Panel builders keep asking us for a current transformer for 100 A feeders, and right now we send them to the competition. It goes round the busbar or cable while the panel is being wired, so the conductor is still loose, and gives the meter 1 A at 100 A: class 1 with a 2.5 VA load, 50 Hz, lines up to 720 V, 3 kV test for a minute. It has to take 20 x 5, 15 x 10 and 12 x 12 mm bars and cable up to 17.5 mm. A short on the line mustn't kill the meter, so security factor 5 or lower.

It screws to a flat plate with M5 screws, three units in a row: at most 55 mm wide, 85 mm off the plate, and 90 mm along the conductor with its fixings. Keep it under 320 g. Meter wires are 1.5 to 4 mm2 and come from either side. The fitter works from the front with a PH2 screwdriver: 1.2 N m, 100 N of push, 60 N of pull on a wire. Nothing may drop out when he loosens it, and he must be able to bridge the output before taking the meter off. Finger-safe (IP20), V-0 plastics, panel air up to 50 °C.

Later we want to sell a sealable terminal cover and a clamp that hangs the unit on the bar instead of the plate, so leave provision for both. We expect 30,000 a year, and I'd like the works cost around 8 euros.

# The design

**What the core has to do**

The conductor is the primary, one turn. At 1 A the meter load takes 2.5 V, and I allow 0.6 V for the winding, so the core must support about 3.1 V. Class 1 leaves 1% of current error, and the current that magnetises the core comes out of that.

A split core would clip over a finished line, but its joints cost too much accuracy. Two gaps of only 0.02 mm at 0.94 T need 0.94 / (4π x 10^-7) x 0.00004 = 30 A peak, against 141 A peak in the bar. The conductor is loose when the unit is fitted, so I use a closed ring of wound strip.

The bore follows from the 20 x 5 bar. With the window, an insulating tube, the winding and play, it comes to 32 mm. The section can then be thick and short or thin and long:

- 8 mm thick and 20 mm long makes the housing about 57 mm wide, over the 55.
- 3 mm thick and 53 mm long makes it about 62 mm deep. Two feet of 16.5 mm bring that to 95 mm, over the 90.
- 4 mm thick and 39.5 mm long fits both ways.

That is 158 mm2, or about 150 mm2 of steel between the layers' coatings. The peak flux density is 3.1 / (4.44 x 50 x 99 x 0.00015) = 0.94 T, about half of saturation. At full load the core therefore saturates near twice rated current, which shields the meter. With a lighter load it saturates later.

Nickel-iron strip would magnetise on less current, but the ring holds about 130 g, and at several times the price per kilo that doesn't fit 8 euros. I use grain-oriented electrical steel, annealed after winding. I expect it to lose about 1.3% of the current, so I wind 99 turns instead of 100, which gives 1% back. Doubling the steel instead would add 130 g and break the 320 g limit.

The wire is 0.6 mm enamelled copper, 0.28 mm2 at 3.5 A/mm2. Inside the bore 99 turns have about 0.92 mm each, so one even layer is enough. A turn is about 96 mm long, which gives 9.5 m and 0.58 ohm cold, or about 0.66 ohm at 55 °C, which adds 2% to the 3.1 V. Two identical moulded caps, 0.7 mm thick, keep the wire off the core's edges. Polyester tape holds the turns.

**Two shells round a window**

The housing could be a cup filled with resin, but 30,000 fillings and cures a year work against the cost. I choose two injection-moulded shells in PA6 V0, drawn along the window. The window, wire openings, foot slots and screw bores then all come out with the mould's movement. Only the screwdriver holes need a slide. Walls are 1.8 mm, with 0.6 degrees of draft.

The window is an 18 mm circle with a 22 x 7.5 mm slot for the flat bar and steps for the two thick ones. Its narrowest place is the seam, where the 15 x 10 bar still has 0.7 mm to spare on its 10 mm side. A dovetail in one side takes the later bar clamp.

The seam crosses the tube between bar and winding, so this is where the insulation could fail. A lip on the shallow shell runs 10 mm up outside a skirt on the deep one. The path through the joint is over 11 mm, against about 8 mm for basic insulation at 800 V in a clean panel.

The seam isn't in the middle: the shells are 31.5 and 17 mm deep. The deep one holds about 22 mm of each 33 mm terminal, so the terminals stand up by themselves while the lid goes on. With a seam halfway it would hold about 15 mm, less than half.

Two ribs and the tube's corners centre the coil within about 0.4 mm. A foam pad at each end, squeezed from 1.5 to 1.1 mm, stops it from moving along the window.

**Terminals that open but don't come apart**

Sockets beside the coil, 15 mm wide, would make the unit about 64 mm wide. Above the coil they cost only height, and the screwdriver's push runs straight into the mounting plate.

Each pole is one brass strip, 12.4 x 33 x 2 mm, lying along the window with an M4 screw near each end. With one screw per pole the fitter would have to disturb the meter wire to fit a bridge; the second screw takes the bridge. Wires enter from either face, through a funnel that narrows to a throat of 3.5 x 10 mm.

Under each screw head sits a captive, roof-shaped clamp plate. It rocks on its ridge, so one wing presses the wire and the other lands on the strip. At 1.2 N m the screw pulls about 1.2 / (0.2 x 0.004) = 1,500 N, and this force closes through plate, wire and strip, not through the plastic. Drawn collars give the thread 2.8 mm, four turns.

The screw backs off about 4.2 mm, six turns, until its 8.3 mm head meets two ribs round the 7 mm access hole. The plate follows 0.6 mm behind, which leaves 3.6 mm for the wire. The thread is still fully engaged, so nothing falls out.

A 60 N pull puts the strip's end against the shell at 60 / (9.9 x 2) = 3 MPa, with the rounded corners left out.

**Feet that pull out**

Moulded lugs could carry the load, but they would be in the way when the unit hangs on the bar. I use two plug-in feet of 1.2 mm steel, stamped, bent and zinc plated. Each has an 11 mm tongue held by 0.1 mm friction ribs in its slot, and an open slot for an M5 screw. A 2.5 mm offset brings the sole level with the base.

Each face has only one foot slot, diagonally opposite the other's. With both feet on one face, 20 N at the top would give 20 x 75 / 2 / 3.6 = 208 MPa in each, and they would bend. With one on each face, the housing is trapped between them. A 60 N pull on a wire, 62 mm above the plate, then lifts one foot with about 77 N. Over 5.75 mm from the screw head to the housing that is roughly 120 MPa.

Both feet are plugged in at the works, so the fitter has none to move. The carton takes 82 mm for this, instead of the 66 mm that feet on one face would need.

**Making and closing it**

At this volume the terminals and feet come off progressive dies, and the pads and label off steel-rule dies. The terminal screws are bought with their plates, and the shell screws are standard ST2.2 x 9.5.

1. Cap the core, wind it, tape it and sleeve the ends.
2. Run the screws into the terminals and solder the leads on the bench.
3. Lay the deep shell open side up, stick in a pad, and lower coil and terminals together.
4. Close with the shallow shell and its pad, turn over, and drive four screws.
5. Test insulation, polarity and ratio, then add the label and feet.

**Check against the brief**

- Class 1 at 2.5 VA: to be tested. I expect about -0.3% at 100 A; the errors at 5 and 20 A and the phase error must still be worked out.
- Security factor 5: to be tested; about 2 by calculation at full load. Below 2 x 3.1 / 5 - 0.6 = 0.64 VA the meter can get over 5 A, so the buyer must say what load his meters are and what they stand.
- 720 V and 3 kV: to be tested.
- Bars and cable: met. The tightest is the 17.5 mm cable, with 0.5 mm to spare on the diameter, or 0.2 mm if the shells use up the 0.2 mm of play at the rim both ways and sit out of line, so the mould's tolerance must stay below that.
- Size: met, at 49 mm wide, 75 mm off the plate, and 81.5 mm along the conductor with a foot on each face.
- Mass: met, 276 g.
- M5 fixing: met, with 5.5 mm slots.
- Wires of 1.5 to 4 mm2 from either side: met by the 3.5 mm throats in both faces.
- PH2 from the front: met, as its 6 mm blade passes the 7 mm holes.
- 1.2 N m and 100 N at the terminals: to be tested.
- 60 N pull on a wire: to be tested, with roughly 120 MPa in the foot that lifts, while DC01 may yield from 140 MPa. The open slot leaves 4.75 of 15 mm beside the screw, and the stress there must be worked out first. Two feet on one face would bend at 20 N on the top, so each face has only one slot.
- Captive parts and bridging: met.
- IP20: to be tested. I estimate only about 1 mm between finger and metal in the funnels.
- V-0: specified for the shells and caps, but the grade must be listed V-0 at their thinnest, 0.7 mm; still to be confirmed for the foam, tape, label and lead sleeves.
- 50 °C air: to be tested. 0.7 W over 0.019 m2 at 8 W/m2K warms the surface by about 5 K; the bar's heat comes on top and isn't worked out yet.
- Cover and bar clamp: grooves, catches and the dovetail are there; the accessories are still to be designed.
- 8 euros: not costed. Silicon steel, one tool for both caps, one slide per shell and plain stampings serve it. The cores must be annealed in batches.

One danger stays with any such transformer: an open output makes high voltage peaks, so the fitter must bridge it first. The label must say so; its print isn't in the model yet.

design.py (build123d, millimetres) builds the pieces and their assembly, and ends with product, the parts list, where each made piece names the folder of its shop programs. Its other words: bodies: what moves as one, the first standing still; joins: how the copies of a body hold; joints: a tree, each at 0 in the pose drawn; stops: copies that meet at the end of a range; couples: gears, screws, belts and cables; order: each copy with the way it comes from, and how far; show: about six seconds of the product at work; stands: false if it is held, hung or bolted down; mounted: what a wall, door or bench holds; in_place: wound, tied or threaded where it sits; yearly: how many are made in a year; spec: the ratings, loads, sizes and flows of such a product; tools: tool points with their payload; harnesses: wires and cables with their ends, holds and runs, cut to length.

FILE: design.py
"""Plug-through current transformer 100 A / 1 A, with its window along z: terminals toward -x, base toward +x."""
from math import copysign, radians, tan

from build123d import *


# Shells. Each is drawn with the seam at z = 0, where its sizes hold, and its window face upward.
# The shallow shell's face repeats the deep one's, so that wires go in from either side. Each has one foot slot:
# as the shells lie face to face, the two slots come diagonally opposite
HEIGHT, WIDTH = 75, 49
DEEP, SHALLOW = 31.5, 17
TOP_X, BASE_X = -HEIGHT / 2, HEIGHT / 2
CORNER_R, EDGE_R = 2, 1.5
FLANK_R, FLANK_END, FLANK_RAMP, FLANK_RISE = 3, 32, 1.5, 0.7  # the long edges are rounder between the corners
DRAFT = 0.6
SEAM_GAP = 0.15  # the bosses meet first, which leaves a fine line round the housing
WALL, TUBE_WALL, RIB, ROOM_R, ROOT_R = 1.8, 2, 1.2, 1.4, 0.3
PLAY = 0.2  # on each side of the core and the terminals, and over the lips
SKIRT, RIM_LAP, TUBE_LAP = 0.7, 1.5, 10  # lips on the shallow shell lap the deep one's skirts, for creepage
TUBE_PLAY, LIP_TAPER = 0.25, 3  # the rim's lip tapers to lead in and locates the shells; the tube's has more play

# CT window for bars 20 x 5, 15 x 10 and 12 x 12, or a cable to 17.5
WINDOW_X, CABLE_D, MOUTH_R = 9.3, 18, 0.4
BAR_STEPS = [(7.5, 22), (11.5, 16.5), (14.5, 12.5)]  # along x, along y
STEPS_D = 20.2  # the circle round the two small steps
DOVETAIL_X, DOVETAIL_W, DOVETAIL_H, DOVETAIL_ANGLE = -9.5, 13, 4, 60

# Grooves and catches for a sealing cover, and the notch in the base; grooves and notch run from face to face
GROOVE_Y, GROOVE_W, GROOVE_DEPTH = 7.6, 1.5, 3
CATCH_X, CATCH_L, CATCH_TOP, CATCH_W, CATCH_H = -21.5, 4.8, 2, 2, 1.3
NOTCH_W, NOTCH_DEPTH = 10, 2

# Shell screws, ST2.2 x 9.5
BOSS_PITCH, BORE_D = (41.8, 39.7), 4.9
BOSS_D, SEAT, CLEAR_D = 7, 2.5, 2.5
PILOT_BOSS_D, PILOT_D, PILOT_L = 5, 1.8, 8
TAPPING_D, TAPPING_L, TAPPING_HEAD = 2.2, 9.5, (4.2, 1.8)

# Wire funnels. Each ramps down to a throat that passes a 4 mm2 conductor and stops the IEC 60529 finger
POLE_Y, FUNNEL_X, FUNNEL_ANGLE = 16, -27.2, 13
FUNNEL_H, FUNNEL_W, FUNNEL_L = 9.2, 10.2, 5
THROAT_H, THROAT_W, RAMP_L, THROAT_IN = 3.5, 10, 1.5, 7.5

# Sockets behind the throats: a chamber walls each clamp in, and grooves hold the terminal by its edges
SOCKET_L, SOCKET_W, SOCKET_TOP, SOCKET_FOOT, PARTITION_Y = SHALLOW, 15, -33.8, -20.8, 8.5
CHAMBER_W, CHANNEL_W, LEDGE, LEAD_IN = 11, 7.5, 1.7, 0.8
SCREW_IN, ACCESS_D = 12.5, 7  # holes in the top for a PH2 screwdriver, from the window face
STOP_X, STOP_PITCH = -33.6, 4.4  # two ribs round each hole stop the screw's head while its thread is still full

# Terminals: a strip with two tapped collars and a forked solder tag
STRIP_X = -24.5  # its face lies just under the throat, so that no wire catches on its end
STRIP_T, STRIP_W, STRIP_R, COLLAR_H, END_PLAY = 2, 12.4, 1.25, 0.8, 0.5  # four turns of thread
STRIP_L, SCREW_SPAN = DEEP + SHALLOW - 2 * THROAT_IN - END_PLAY, DEEP + SHALLOW - 2 * SCREW_IN
TAG_W, TAG_H, TAG_R, TAG_ROOT, FORK_L = 5, 8, 1.6, 4, 2.5  # the lead is hooked into the fork
CUT_W, RELIEF_L = 1.6, 1.8  # the cut round the tag, and how far it runs past the bend
K = 0.38  # neutral fibre in a tight bend
TAG_Y = TAG_ROOT - TAG_R - STRIP_T / 2
TAG_FLAT = radians(90) * (TAG_R + K * STRIP_T) + TAG_H - TAG_R - STRIP_T

# Terminal screws, M4 x 10 with a binding head. The clamp plate is captive on the neck, so it rises with the screw.
# It is a roof that rocks on its ridge: one wing presses the wire toward the shank, the other lands on the strip
SCREW_D, SCREW_L, SCREW_HEAD, PITCH = 4, 10, (8.3, 2.5), 0.7
NECK_D, NECK_L, LIFT = 3.2, 2.2, 4.2
PLATE_L, PLATE_W, PLATE_T, PLATE_R, PLATE_HOLE = 8, 10.5, 1.2, 1.5, 3.7
PLATE_RISE, RIDGE_W, PLATE_LEAD = 1.3, 1, 0.5
PLATE_H = PLATE_RISE + PLATE_T

# Feet: the offset brings the sole level with the base
FOOT_Y, FOOT_W, FOOT_T, FOOT_OUT, FOOT_CHAMFER = 15.3, 15, 1.2, 16.5, 1.2
OFFSET, OFFSET_ANGLE, FOOT_R, KNEE_IN, FLARE = 2.5, 55, 1, 0.6, 1.6
TONGUE_L, GRIP, GRIP_PITCH = 11, 0.1, 6  # ribs in the slot hold the tongue by friction, so that it can be pulled out for the bar clamp
FIXING_W, FIXING_OUT = 5.5, 10  # open slot for an M5 screw, ISO 273
TONGUE_X = BASE_X - OFFSET - FOOT_T

# Coil
CORE_ID, CORE_OD, CORE_H = 32, 40, 39.5
CAP_T, CAP_GAP, WINDING_T, TAPE_T = 0.7, 0.4, 0.8, 0.1
CENTRING_D, CENTRING_NOSE = 27.2, 5  # two ribs and the corners of the tube centre the coil
PRIMARY_A, SECONDARY_A, HZ = 100, 1, 50
TURNS, WIRE_D = PRIMARY_A // SECONDARY_A - 1, 0.6  # one turn less makes up for the core's loss: class 1 at 2.5 VA
LEAD_Z, WINDING_GAP = 13, 2.5  # the gap between the first turn and the last is drawn only where the ends leave
PAD_ID, PAD_OD, PAD_T = 30, 42, 1.5  # drawn free; the coil squeezes it to 1.1

# Rating label, on the top between the grooves
LABEL_L, LABEL_W, LABEL_T, LABEL_R = 27, 12, 0.2, 1

SEAM_Z = FOOT_OUT + SHALLOW
FACE_Z = SEAM_Z + DEEP
MID_Z = (FOOT_OUT + FACE_Z) / 2
SIDES = (-1, 1)
ON_FLOOR = (Align.CENTER, Align.CENTER, Align.MIN)
FROM_LEFT = (Align.MIN, Align.CENTER)
BOSSES = [(WINDOW_X + i * BOSS_PITCH[0] / 2, j * BOSS_PITCH[1] / 2) for i in SIDES for j in SIDES]


def drafted(sketch, z, height, angle=DRAFT):
    """The sketch at z, drawn up or down by height; it widens on the way by angle."""
    start = Plane((0, 0, z), z_dir=(0, 0, height))
    prisms = []
    for face in sketch.faces():
        with BuildPart() as prism:
            extrude(Pos(Z=z) * face, abs(height), dir=start.z_dir)
            draft(prism.faces().filter_by(Plane.XY, reverse=True), start, -angle)
        prisms.append(prism.part)
    return prisms


def outline(inset, radius):
    with BuildSketch() as sketch:
        RectangleRounded(HEIGHT - 2 * inset, WIDTH - 2 * inset, radius)
    return sketch.sketch


def window():
    with BuildSketch() as sketch:
        with Locations((WINDOW_X, 0)):
            Circle(CABLE_D / 2)
            Rectangle(*BAR_STEPS[0])
            for along, across in BAR_STEPS[1:]:
                Rectangle(along / 2, across, align=FROM_LEFT)
        with Locations((WINDOW_X + DOVETAIL_X + DOVETAIL_H / 2, 0)):
            Trapezoid(DOVETAIL_W, DOVETAIL_H, DOVETAIL_ANGLE, rotation=-90)
    return sketch.sketch


def tube(wall):
    """The tube round the window."""
    with BuildSketch() as sketch:
        add(window())
        with Locations((WINDOW_X, 0)):
            Circle(STEPS_D / 2)
        offset(amount=wall)
    return sketch.sketch


def recesses(grow=0):
    """Cover grooves and base notch, or the walls behind them."""
    with BuildSketch() as sketch:
        with Locations([(TOP_X, side * GROOVE_Y) for side in SIDES]):
            Rectangle(2 * (GROOVE_DEPTH + grow), GROOVE_W + 2 * grow)
        with Locations((BASE_X, 0)):
            Rectangle(2 * (NOTCH_DEPTH + grow), NOTCH_W + 2 * grow)
    return sketch.sketch


def partitions():
    """The walls behind the recesses, and those that part the two poles."""
    with BuildSketch() as sketch:
        add(recesses(RIB))
        with Locations([(TOP_X, side * PARTITION_Y) for side in SIDES]):
            Rectangle(SOCKET_FOOT - TOP_X, RIB, align=FROM_LEFT)
    return sketch.sketch


def screw_holes(d):
    with BuildSketch() as sketch:
        with Locations(BOSSES):
            Circle(d / 2)
    return sketch.sketch


def bosses(d):
    """The screw bosses, run into the side walls."""
    with BuildSketch() as sketch:
        with Locations([(x, y + copysign(d / 2, y)) for x, y in BOSSES]):
            SlotCenterToCenter(d, d, rotation=90)
    return sketch.sketch


def at_poles(x0, x1, width, pitch=None):
    """A rectangle from x0 to x1 on each pole, or a pair of them."""
    with BuildSketch() as sketch:
        with Locations([(x0, side * POLE_Y) for side in SIDES]):
            with GridLocations(0, pitch or 0, 1, 2 if pitch else 1):
                Rectangle(x1 - x0, width, align=FROM_LEFT)
    return sketch.sketch


def skin(depth, bore_floor):
    """A shell's outside, with all that is sunk into it from the window face."""
    with BuildPart() as body:
        add(drafted(outline(0, CORNER_R), 0, depth, -DRAFT))
        fillet(body.faces().sort_by(Axis.Z)[-1].edges(), EDGE_R)

        flank_y = WIDTH / 2 - (depth - FLANK_R) * tan(radians(DRAFT)) - FLANK_R
        with BuildPart(mode=Mode.PRIVATE) as flank:
            with BuildSketch(Plane((0, flank_y, depth - FLANK_R))):
                r, end = FLANK_R + 0.02, FLANK_END + FLANK_RAMP  # the round runs out into face and side
                Polygon((-FLANK_END, r), (FLANK_END, r), (end, r + FLANK_RISE), (end, 2 * r), (-end, 2 * r), (-end, r + FLANK_RISE), align=None)
            revolve(axis=Axis((0, flank_y, depth - FLANK_R), (1, 0, 0)), revolution_arc=90)
        add([flank.part, flank.part.mirror(Plane.XZ)], mode=Mode.SUBTRACT)

        add(drafted(window(), 0, depth), mode=Mode.SUBTRACT)
        fillet(body.faces().sort_by(Axis.Z)[-1].inner_wires()[0].edges(), MOUTH_R)
        add(drafted(recesses(), 0, depth), mode=Mode.SUBTRACT)
        add(drafted(screw_holes(BORE_D), bore_floor, depth), mode=Mode.SUBTRACT)

        funnels = at_poles(FUNNEL_X - FUNNEL_H / 2, FUNNEL_X + FUNNEL_H / 2, FUNNEL_W)
        throats = at_poles(STRIP_X - PLAY - THROAT_H, STRIP_X - PLAY, THROAT_W)
        add(drafted(funnels, depth - FUNNEL_L, FUNNEL_L + 1, FUNNEL_ANGLE), mode=Mode.SUBTRACT)
        for funnel, throat in zip(funnels.faces(), throats.faces()):
            loft([Pos(Z=depth - FUNNEL_L) * funnel, Pos(Z=depth - FUNNEL_L - RAMP_L) * throat], mode=Mode.SUBTRACT)
        extrude(Pos(Z=depth - THROAT_IN) * throats, THROAT_IN - FUNNEL_L - RAMP_L, mode=Mode.SUBTRACT)

        with BuildSketch(mode=Mode.PRIVATE) as foot_slot:
            with Locations((TONGUE_X + FOOT_T / 2, FOOT_Y)):
                Rectangle(FOOT_T, FOOT_W)
                with GridLocations(FOOT_T, GRIP_PITCH, 2, 2):
                    Rectangle(2 * GRIP, RIB, mode=Mode.SUBTRACT)
        add(drafted(foot_slot.sketch, depth - TONGUE_L, TONGUE_L), mode=Mode.SUBTRACT)
        with BuildSketch(Plane.XZ.offset(-FOOT_Y)):  # flared for the foot's offset
            with Locations((TONGUE_X + FOOT_T / 2, depth)):
                Polygon((0, 0), (0, -FLARE), (FLARE * tan(radians(OFFSET_ANGLE)), 0), align=None)
        extrude(amount=(FOOT_W + PLAY) / 2, both=True, mode=Mode.SUBTRACT)

        with BuildSketch(*[Plane.XZ.offset(side * GROOVE_Y) for side in SIDES]):
            with Locations((CATCH_X, depth)):
                Polygon((0, 0), (0, CATCH_H), (-CATCH_TOP, CATCH_H), (-CATCH_L, 0), align=None)
        extrude(amount=CATCH_W / 2, both=True)
        fillet(body.edges().filter_by(Axis.Y).group_by(Axis.Z)[-1], MOUTH_R)
    return body.part


def centring_ribs(z, height):
    """They rise from the tube at z, with sloping noses."""
    with BuildPart() as ribs:
        with BuildSketch(mode=Mode.PRIVATE) as section:
            with Locations((WINDOW_X, 0)):
                Rectangle(CENTRING_D, RIB)
        add(drafted(section.sketch, z, height))
        noses = ribs.faces().sort_by(Axis.Z)[0]
        chamfer(noses.edges().filter_by(Axis.Y), CENTRING_NOSE / 2, CENTRING_NOSE, reference=noses)
    return ribs.part


def room(depth, rebated):
    """A shell's inside, open toward the seam. The rebated shell seats the screw heads; the other takes their threads."""
    rim, shoulder = (RIM_LAP + PLAY, TUBE_LAP + PLAY) if rebated else (0, 0)
    with BuildPart() as hollow:
        add(drafted(outline(WALL, CORNER_R), 0, depth - WALL, -DRAFT))
        fillet(hollow.faces().sort_by(Axis.Z)[-1].edges(), ROOM_R)
        add(drafted(at_poles(SOCKET_TOP, STRIP_X, SOCKET_W), depth - SOCKET_L, SOCKET_L), mode=Mode.SUBTRACT)
        add(drafted(at_poles(STRIP_X - LEDGE, SOCKET_FOOT, SOCKET_W), 0, depth), mode=Mode.SUBTRACT)  # the grooves run on to the seam
        if rebated:
            add(drafted(outline(SKIRT, CORNER_R - SKIRT), 0, rim, -DRAFT))
            add(drafted(tube(SKIRT), 0, TUBE_LAP + 1), mode=Mode.SUBTRACT)
        else:
            add(drafted(bosses(PILOT_BOSS_D), 0, depth), mode=Mode.SUBTRACT)
        add(drafted(tube(TUBE_WALL), shoulder, depth), mode=Mode.SUBTRACT)
        fillet(hollow.faces().sort_by(Axis.Z)[-1].inner_wires()[0].edges(), ROOT_R)
        add(centring_ribs(shoulder, depth), mode=Mode.SUBTRACT)
        add(drafted(bosses(BOSS_D), 0 if rebated else PILOT_L - WALL, depth), mode=Mode.SUBTRACT)
        add(drafted(partitions(), 0, depth), mode=Mode.SUBTRACT)

        with BuildSketch(mode=Mode.PRIVATE) as foot_box:
            with Locations((TONGUE_X - RIB, FOOT_Y)):
                Rectangle(OFFSET + FOOT_T + RIB, FOOT_W + 3 * RIB, align=FROM_LEFT)
        add(drafted(foot_box.sketch, depth - TONGUE_L - WALL, depth), mode=Mode.SUBTRACT)

        seats = (at_poles(SOCKET_TOP - 1, STRIP_X, CHAMBER_W)
                 + at_poles(STRIP_X - PLAY / 2, STRIP_X + STRIP_T + PLAY / 2, STRIP_W + 2 * PLAY)
                 + at_poles(STRIP_X, SOCKET_FOOT + 1, CHANNEL_W))
        add(drafted(seats, depth - THROAT_IN, THROAT_IN - depth))
        with BuildSketch(*[Plane.XZ.offset(side * POLE_Y) for side in SIDES]):  # the grooves' flared mouths
            with Locations((STRIP_X + STRIP_T / 2, rim)):
                Trapezoid(STRIP_T + PLAY + 2 * LEAD_IN, 2 * LEAD_IN, 60, align=(Align.CENTER, Align.MIN))
        extrude(amount=STRIP_W / 2 + PLAY, both=True)
        add(drafted(at_poles(TOP_X, STOP_X, RIB, STOP_PITCH), depth - SOCKET_L, SOCKET_L), mode=Mode.SUBTRACT)

        add(drafted(screw_holes(CLEAR_D if rebated else PILOT_D), 0, PILOT_L, -DRAFT))
    return hollow.part


def access(depth):
    """The two screwdriver holes through the top wall and its stop ribs."""
    with BuildPart() as pins:
        with BuildSketch(Plane.YZ.offset(TOP_X)):
            with Locations([(side * POLE_Y, depth - SCREW_IN) for side in SIDES]):
                Circle(ACCESS_D / 2)
        extrude(amount=STOP_X - TOP_X + 0.5)
    return pins.part


def make_deep_shell():
    with BuildPart() as shell:
        add(skin(DEEP, SEAT))
        add([room(DEEP, rebated=True), access(DEEP)], mode=Mode.SUBTRACT)
        with BuildSketch():
            Rectangle(2 * HEIGHT, 2 * WIDTH)
            add(outline(SKIRT + PLAY, CORNER_R - SKIRT), mode=Mode.SUBTRACT)
        extrude(amount=SEAM_GAP, mode=Mode.SUBTRACT)
    return shell.part


def make_shallow_shell():
    with BuildPart() as shell:
        add(skin(SHALLOW, PILOT_L))
        add([room(SHALLOW, rebated=False), access(SHALLOW)], mode=Mode.SUBTRACT)
        with BuildPart():  # the rim lip
            add(drafted(outline(SKIRT + PLAY, CORNER_R - SKIRT), 0, -RIM_LAP, -LIP_TAPER))
            with BuildSketch():
                add(outline(WALL, CORNER_R))
                offset(partitions().faces() + bosses(BOSS_D).faces(), 1.5 * PLAY, mode=Mode.ADD)
            extrude(amount=-RIM_LAP, mode=Mode.SUBTRACT)
        add(drafted(tube(TUBE_WALL) - tube(SKIRT + TUBE_PLAY), 0, -TUBE_LAP, -DRAFT))
    return shell.part


def make_core():
    with BuildPart() as core:
        Cylinder(CORE_OD / 2, CORE_H)
        Hole(CORE_ID / 2)
    return core.part


def ring(grow, start=0):
    """The upper half of the room round the core, grown by what covers it."""
    inner, outer, top = CORE_ID / 2 - PLAY - grow, CORE_OD / 2 + PLAY + grow, CORE_H / 2 + grow
    lean = (top - start) * tan(radians(DRAFT))
    with BuildPart() as half:
        with BuildSketch(Plane.XZ) as section:
            Polygon((inner - lean, start), (outer + lean, start), (outer, top), (inner, top), align=None)
            if grow:
                fillet(section.vertices().group_by(Axis.Y)[-1], grow)
        revolve(axis=Axis.Z)
    return half.part


def make_core_cap():
    with BuildPart() as cap:
        add(ring(CAP_T, CAP_GAP / 2))
        add(ring(0), mode=Mode.SUBTRACT)
    return cap.part


def wrap(under, thickness, opening):
    """A layer all round the core, open where the winding's ends leave."""
    with BuildPart() as layer:
        add(ring(under + thickness))
        add(ring(under), mode=Mode.SUBTRACT)
        mirror(about=Plane.XY)
        with Locations((-CORE_OD / 2, 0, LEAD_Z)):
            Box(CORE_OD - CORE_ID - 2, opening, WINDING_GAP, mode=Mode.SUBTRACT)
    return layer.part


def make_winding():
    return wrap(CAP_T, WINDING_T, WINDING_GAP)


def make_coil_tape():
    return wrap(CAP_T + WINDING_T, TAPE_T, 3 * WINDING_GAP)


def make_coil_pad():
    with BuildPart() as pad:
        Cylinder(PAD_OD / 2, PAD_T, align=ON_FLOOR)
        Hole(PAD_ID / 2)
    return pad.part


def make_terminal():
    """The wire lies on z = 0; collars and tag stand on the other side."""
    middle = STRIP_T / 2
    with BuildPart() as terminal:
        with BuildSketch():
            RectangleRounded(STRIP_W, STRIP_L, STRIP_R)
            with Locations((0, TAG_ROOT)):
                RectangleRounded(TAG_W + 2 * CUT_W, TAG_FLAT + CUT_W, CUT_W / 2, align=(Align.CENTER, Align.MAX), mode=Mode.SUBTRACT)
                with GridLocations(TAG_W + CUT_W, 0, 2, 1):
                    SlotOverall(2 * RELIEF_L, CUT_W, rotation=90, mode=Mode.SUBTRACT)
        extrude(amount=STRIP_T)
        with BuildSketch(Plane.YZ):
            with BuildLine():
                FilletPolyline((TAG_ROOT + 1, middle), (TAG_Y, middle), (TAG_Y, TAG_H), radius=TAG_R + middle)
            trace(line_width=STRIP_T)
        extrude(amount=TAG_W / 2, both=True)
        with BuildSketch(Plane.XZ.offset(-TAG_Y)):
            with Locations((0, TAG_H)):
                SlotOverall(2 * FORK_L, CUT_W, rotation=90)
        extrude(amount=middle, both=True, mode=Mode.SUBTRACT)
        with GridLocations(0, SCREW_SPAN, 1, 2):
            Cylinder((SCREW_D + STRIP_T) / 2, STRIP_T + COLLAR_H, align=ON_FLOOR)
            Hole(SCREW_D / 2)
    return terminal.part


def make_clamp_plate():
    """It stands on the edges of its wings; the wire runs along y, under the chamfered ends."""
    half = [(0, PLATE_RISE), (RIDGE_W / 2, PLATE_RISE), (PLATE_W / 2, 0), (PLATE_W / 2, PLATE_T), (RIDGE_W / 2, PLATE_H), (0, PLATE_H)]
    with BuildPart() as plate:
        with BuildSketch(Plane.XZ):
            Polygon(*half, align=None)
            mirror(about=Plane.YZ)
        extrude(amount=PLATE_L / 2, both=True)
        under = plate.faces().filter_by(lambda face: face.normal_at().Z < -0.5)
        chamfer(under.edges().filter_by(lambda edge: abs(edge.center().Y) > 1), PLATE_LEAD)
        with BuildSketch():
            RectangleRounded(PLATE_W, PLATE_L, PLATE_R)
            Circle(PLATE_HOLE / 2, mode=Mode.SUBTRACT)
        extrude(amount=PLATE_H, mode=Mode.INTERSECT)
    return plate.part


def make_foot():
    """Stands on the tip of its tongue; the sole looks toward +x."""
    knee, middle = TONGUE_L - KNEE_IN, FOOT_T / 2
    heel = knee + OFFSET / tan(radians(OFFSET_ANGLE))
    with BuildPart() as foot:
        with BuildSketch(Plane.XZ):
            with BuildLine():
                FilletPolyline((middle, 0), (middle, knee), (middle + OFFSET, heel), (middle + OFFSET, TONGUE_L + FOOT_OUT), radius=FOOT_R + middle)
            trace(line_width=FOOT_T)
        extrude(amount=FOOT_W / 2, both=True)
        corners = foot.edges().filter_by(Axis.X).group_by(Axis.Z)
        chamfer(corners[0] + corners[-1], FOOT_CHAMFER)
        with BuildSketch(Plane.YZ):
            with Locations((FOOT_W / 2, TONGUE_L + FIXING_OUT)):
                SlotCenterToCenter(FOOT_W, FIXING_W)
        extrude(amount=OFFSET + FOOT_T, mode=Mode.SUBTRACT)
    return foot.part


def make_label():
    with BuildPart() as label:
        with BuildSketch():
            RectangleRounded(LABEL_W, LABEL_L, LABEL_R)
        extrude(amount=LABEL_T)
    return label.part


def pan_screw(d, length, head, point):
    """A pan head screw with a cross recess."""
    head_d, head_h = head
    with BuildPart() as screw:
        Cylinder(head_d / 2, head_h, align=ON_FLOOR)
        fillet(screw.edges().sort_by(Axis.Z)[-1], head_h / 2)
        with BuildSketch(Plane.XY.offset(head_h)):
            Rectangle(d, d / 4)
            Rectangle(d / 4, d)
        extrude(amount=-head_h / 2, mode=Mode.SUBTRACT)
        Cylinder(d / 2, length, align=(Align.CENTER, Align.CENTER, Align.MAX))
        chamfer(screw.edges().sort_by(Axis.Z)[0], point)
    return screw.part


def make_terminal_screw():
    with BuildPart() as screw:
        add(pan_screw(SCREW_D, SCREW_L, SCREW_HEAD, 0.45))
        with BuildSketch():
            Circle(SCREW_D)
            Circle(NECK_D / 2, mode=Mode.SUBTRACT)
        extrude(amount=-NECK_L, mode=Mode.SUBTRACT)
    return screw.part


def make_shell_screw():
    return pan_screw(TAPPING_D, TAPPING_L, TAPPING_HEAD, 0.8)


# The four clamps, two on each pole, and where the leads leave the coil
CLAMPS = [(side * POLE_Y, MID_Z + end * SCREW_SPAN / 2) for side in SIDES for end in SIDES]
LEAD_X = WINDOW_X - CORE_OD / 2 - PLAY - CAP_T - WINDING_T


def facing_top(x, y, z):
    return Plane((x, y, z), x_dir=(0, 1, 0), z_dir=(-1, 0, 0)).location


if __name__ == "__main__":
    cap, pad, terminal, foot = make_core_cap(), make_coil_pad(), make_terminal(), make_foot()
    plate, screw, shell_screw = make_clamp_plate(), make_terminal_screw(), make_shell_screw()
    assembly = Compound(children=[
        Location((0, 0, SEAM_Z), (180, 0, 0)) * make_shallow_shell(),  # Shallow shell-1
        Location((0, 0, SEAM_Z)) * make_deep_shell(),  # Deep shell-1
        Location((WINDOW_X, 0, MID_Z)) * make_core(),  # Core-1
        Location((WINDOW_X, 0, MID_Z), (180, 0, 0)) * cap,  # Core cap-1
        Location((WINDOW_X, 0, MID_Z)) * cap,  # Core cap-2
        Location((WINDOW_X, 0, MID_Z)) * make_winding(),  # Winding-1
        Location((WINDOW_X, 0, MID_Z)) * make_coil_tape(),  # Coil tape-1
        Location((WINDOW_X, 0, FOOT_OUT + WALL)) * pad,  # Coil pad-1
        Location((WINDOW_X, 0, FACE_Z - WALL - PAD_T)) * pad,  # Coil pad-2
        *[Plane((STRIP_X, side * POLE_Y, MID_Z), (0, 1, 0), (1, 0, 0)).location * terminal for side in SIDES],  # Terminal
        *[facing_top(STRIP_X, y, z) * plate for y, z in CLAMPS],  # Clamp plate
        *[facing_top(STRIP_X - PLATE_H, y, z) * screw for y, z in CLAMPS],  # Terminal screw
        *[Location((x, y, SEAM_Z + SEAT)) * shell_screw for x, y in BOSSES],  # Shell screw
        Location((TONGUE_X, FOOT_Y, FACE_Z - TONGUE_L)) * foot,  # Foot-1
        Location((TONGUE_X, -FOOT_Y, FOOT_OUT + TONGUE_L), (180, 0, 0)) * foot,  # Foot-2
        Location((TOP_X, 0, SEAM_Z), (0, DRAFT, 0)) * facing_top(0, 0, (DEEP - EDGE_R) / 2) * make_label(),  # Label-1
    ])

BLUE = "#3a8fb7 plastic"
UP, DOWN, TO_TOP = [0, 0, 1], [0, 0, -1], [-1, 0, 0]
NUMBERS = range(1, len(CLAMPS) + 1)
OPEN = 360 * LIFT / PITCH
SEMS = {"bought": "terminal screw M4 x 10 with captive roof-shaped clamp plate 10.5 x 8 (SEMS), hardened", "material": "zinc steel", "finish": "zinc steel"}


def pole(n):
    """A terminal is fitted with its two clamps before it goes into the shell."""
    clamps = [{"put": [f"Terminal screw-{k}", f"Clamp plate-{k}"], "from": TO_TOP, "travel": 12} for k in (2 * n - 1, 2 * n)]
    return {"group": f"pole {n}", "steps": [{"put": [f"Terminal-{n}"]}, *clamps]}


def lead(n, side, colour):
    """An end of the winding, sleeved and soldered to the terminal's tag."""
    return {"name": f"Lead S{n}", "after": f"@pole {n}",
            "ends": {"coil": {"on": "Winding-1", "by": "lead", "at": [LEAD_X, side * WINDING_GAP, MID_Z + LEAD_Z], "out": TO_TOP},
                     "tag": {"on": f"Terminal-{n}", "by": "solder", "at": [STRIP_X + TAG_H - 1, side * (POLE_Y - TAG_W / 2), MID_Z + TAG_Y], "out": [0, -side, 0]}},
            "runs": [{"via": ["coil", 22, "tag"], "cover": "yellow sleeve"}],
            "wires": [[f"S{n}", "coil.1", "tag.1", "0.28 mm2 PTFE " + colour, SECONDARY_A]]}


product = {
    "name": "Plug-through current transformer 100/1 A",
    "yearly": 30000,
    "pieces": {
        "Deep shell": {"folder": "deep_shell", "material": "PA6 V0", "finish": BLUE},
        "Shallow shell": {"folder": "shallow_shell", "material": "PA6 V0", "finish": BLUE},
        "Core": {"folder": "core", "material": "grain-oriented electrical steel", "finish": "grey steel"},
        "Core cap": {"folder": "core_cap", "material": "PA6 V0", "finish": "white plastic"},
        "Winding": {"folder": "winding", "material": "copper winding", "finish": "copper"},
        "Coil tape": {"folder": "coil_tape", "material": "insulation winding", "finish": "yellow plastic"},
        "Coil pad": {"folder": "coil_pad", "material": "foam", "finish": "dark grey foam"},
        "Terminal": {"folder": "terminal", "material": "brass C260", "finish": "tin",
                     "threads": [{"male": False, "d": SCREW_D, "pitch": PITCH, "from": [0, y, 0], "to": [0, y, STRIP_T + COLLAR_H]} for y in (-SCREW_SPAN / 2, SCREW_SPAN / 2)]},
        "Foot": {"folder": "foot", "material": "steel DC01", "finish": "zinc steel"},
        "Label": {"folder": "label", "material": "polyester film", "finish": "white plastic"},
        "Terminal screw": {**SEMS, "grams": 1.8, "threads": [{"male": True, "d": SCREW_D, "pitch": PITCH, "from": [0, 0, -NECK_L], "to": [0, 0, -SCREW_L]}]},
        "Clamp plate": {**SEMS, "grams": 0.65},
        "Shell screw": {"bought": "TAPPING 2.2x9.5"},
    },
    "bodies": {"housing": ["Shallow shell-1"],
               **{f"screw {n}": [f"Terminal screw-{n}"] for n in NUMBERS},
               **{f"plate {n}": [f"Clamp plate-{n}"] for n in NUMBERS}},
    "joins": [*[[f"Coil pad-{n}", other, "glue"] for n, shell in ((1, "Shallow shell-1"), (2, "Deep shell-1")) for other in (shell, "Coil tape-1")],  # double-sided foam tape
              ["Coil tape-1", "Winding-1", "glue"], ["Label-1", "Deep shell-1", "glue"],  # self-adhesive
              ["Foot-1", "Deep shell-1", "press"], ["Foot-2", "Shallow shell-1", "press"]],  # plug-in tongues
    "joints": [joint for n, (y, z) in zip(NUMBERS, CLAMPS) for joint in (
        {"name": f"screw {n}", "type": "screw", "on": "housing", "moves": f"screw {n}", "at": [STRIP_X, y, z], "axis": TO_TOP,
         "pitch": PITCH, "range": [0, OPEN]},
        {"name": f"plate {n}", "type": "slide", "on": "housing", "moves": f"plate {n}", "at": [STRIP_X, y, z], "axis": TO_TOP,
         "range": [0, LIFT]})],  # the plate also rocks on its ridge
    "couples": [{"follows": f"plate {n}", "drive": f"screw {n}", "ratio": PITCH / 360, "between": [f"Clamp plate-{n}", f"Terminal screw-{n}"]} for n in NUMBERS],
    "stops": [stop for n in NUMBERS for stop in (
        {"joint": f"plate {n}", "at": 0, "between": [f"Clamp plate-{n}", f"Terminal-{(n + 1) // 2}"]},
        {"joint": f"screw {n}", "at": OPEN, "between": [f"Terminal screw-{n}", "Shallow shell-1" if n % 2 else "Deep shell-1"]})],
    "order": [
        {"group": "coil", "steps": [{"put": ["Core-1"]},
                                    {"put": ["Core cap-1"], "from": DOWN, "travel": 22},
                                    {"put": ["Core cap-2"], "from": UP, "travel": 22},
                                    {"put": ["Winding-1"], "in_place": "wound"},
                                    {"put": ["Coil tape-1"], "in_place": "wound"}]},
        pole(1), pole(2),
        {"group": "insert", "steps": [{"put": ["@coil"]},  # the leads are soldered on the bench, away from the shells
                                      {"put": ["@pole 1"], "from": TO_TOP, "travel": 15},
                                      {"put": ["@pole 2"], "from": TO_TOP, "travel": 15}]},
        {"group": "lid", "steps": [{"put": ["Shallow shell-1"]}, {"put": ["Coil pad-1"], "from": UP, "travel": 30}]},
        {"put": ["Deep shell-1"]},  # it lies open side up, and its long grooves hold the terminals upright for the lid
        {"put": ["Coil pad-2"], "from": DOWN, "travel": 35},
        {"put": ["@insert"], "from": DOWN, "travel": 35},
        {"put": ["@lid"], "from": DOWN, "travel": 30},
        {"put": [f"Shell screw-{n + 1}" for n in range(len(BOSSES))], "from": UP, "travel": 42},
        {"put": ["Label-1"], "from": TO_TOP, "travel": 5},
        {"put": ["Foot-1"], "from": UP, "travel": 16},
        {"put": ["Foot-2"], "from": DOWN, "travel": 16},
    ],
    "harnesses": [lead(1, -1, "red"), lead(2, 1, "blue")],
    "show": [{"move": {f"screw {n}": to for n in NUMBERS}, "seconds": 3} for to in (OPEN, 0)],
    # Both feet on one face would bend at 20 N on the top. With one on each face, diagonally opposite, the pair bears the 60 N pull
    # on a wire at 120 MPa. A screwdriver's push goes through the base into the plate
    "stands": False, "mounted": ["Foot-1", "Foot-2"],
    # Volts and amps are the bar's
    "spec": {"volts": 720, "amps": PRIMARY_A, "hz": HZ, "ka": 6, "watts_lost": 0.7, "cooling": "AN", "ip": 20, "grams": 276,
             "size": [HEIGHT, WIDTH, FACE_Z + FOOT_OUT],
             "mates": [["Deep shell-1", "CT window 20"], ["Foot-1", "slot for M5"], ["Foot-2", "slot for M5"],
                       ["Terminal-1", "M4"], ["Terminal-2", "M4"]],
             "loads": [{"joint": "screw 2", "newton_metres": 1.2},  # IEC 60999; the clamping force closes through plate, wire and strip
                       {"on": "Terminal-2", "newtons": 100, "way": [1, 0, 0], "at": [STRIP_X, *CLAMPS[-1]]},  # a screwdriver's push
                       {"on": "Terminal-2", "newtons": 60, "way": UP}],  # pull on a 4 mm2 wire
             "swap": {"pull": UP, "grip": "Deep shell-1", "release": "the bar, and two M5 screws at the feet", "live": False, "tools": True}},
}
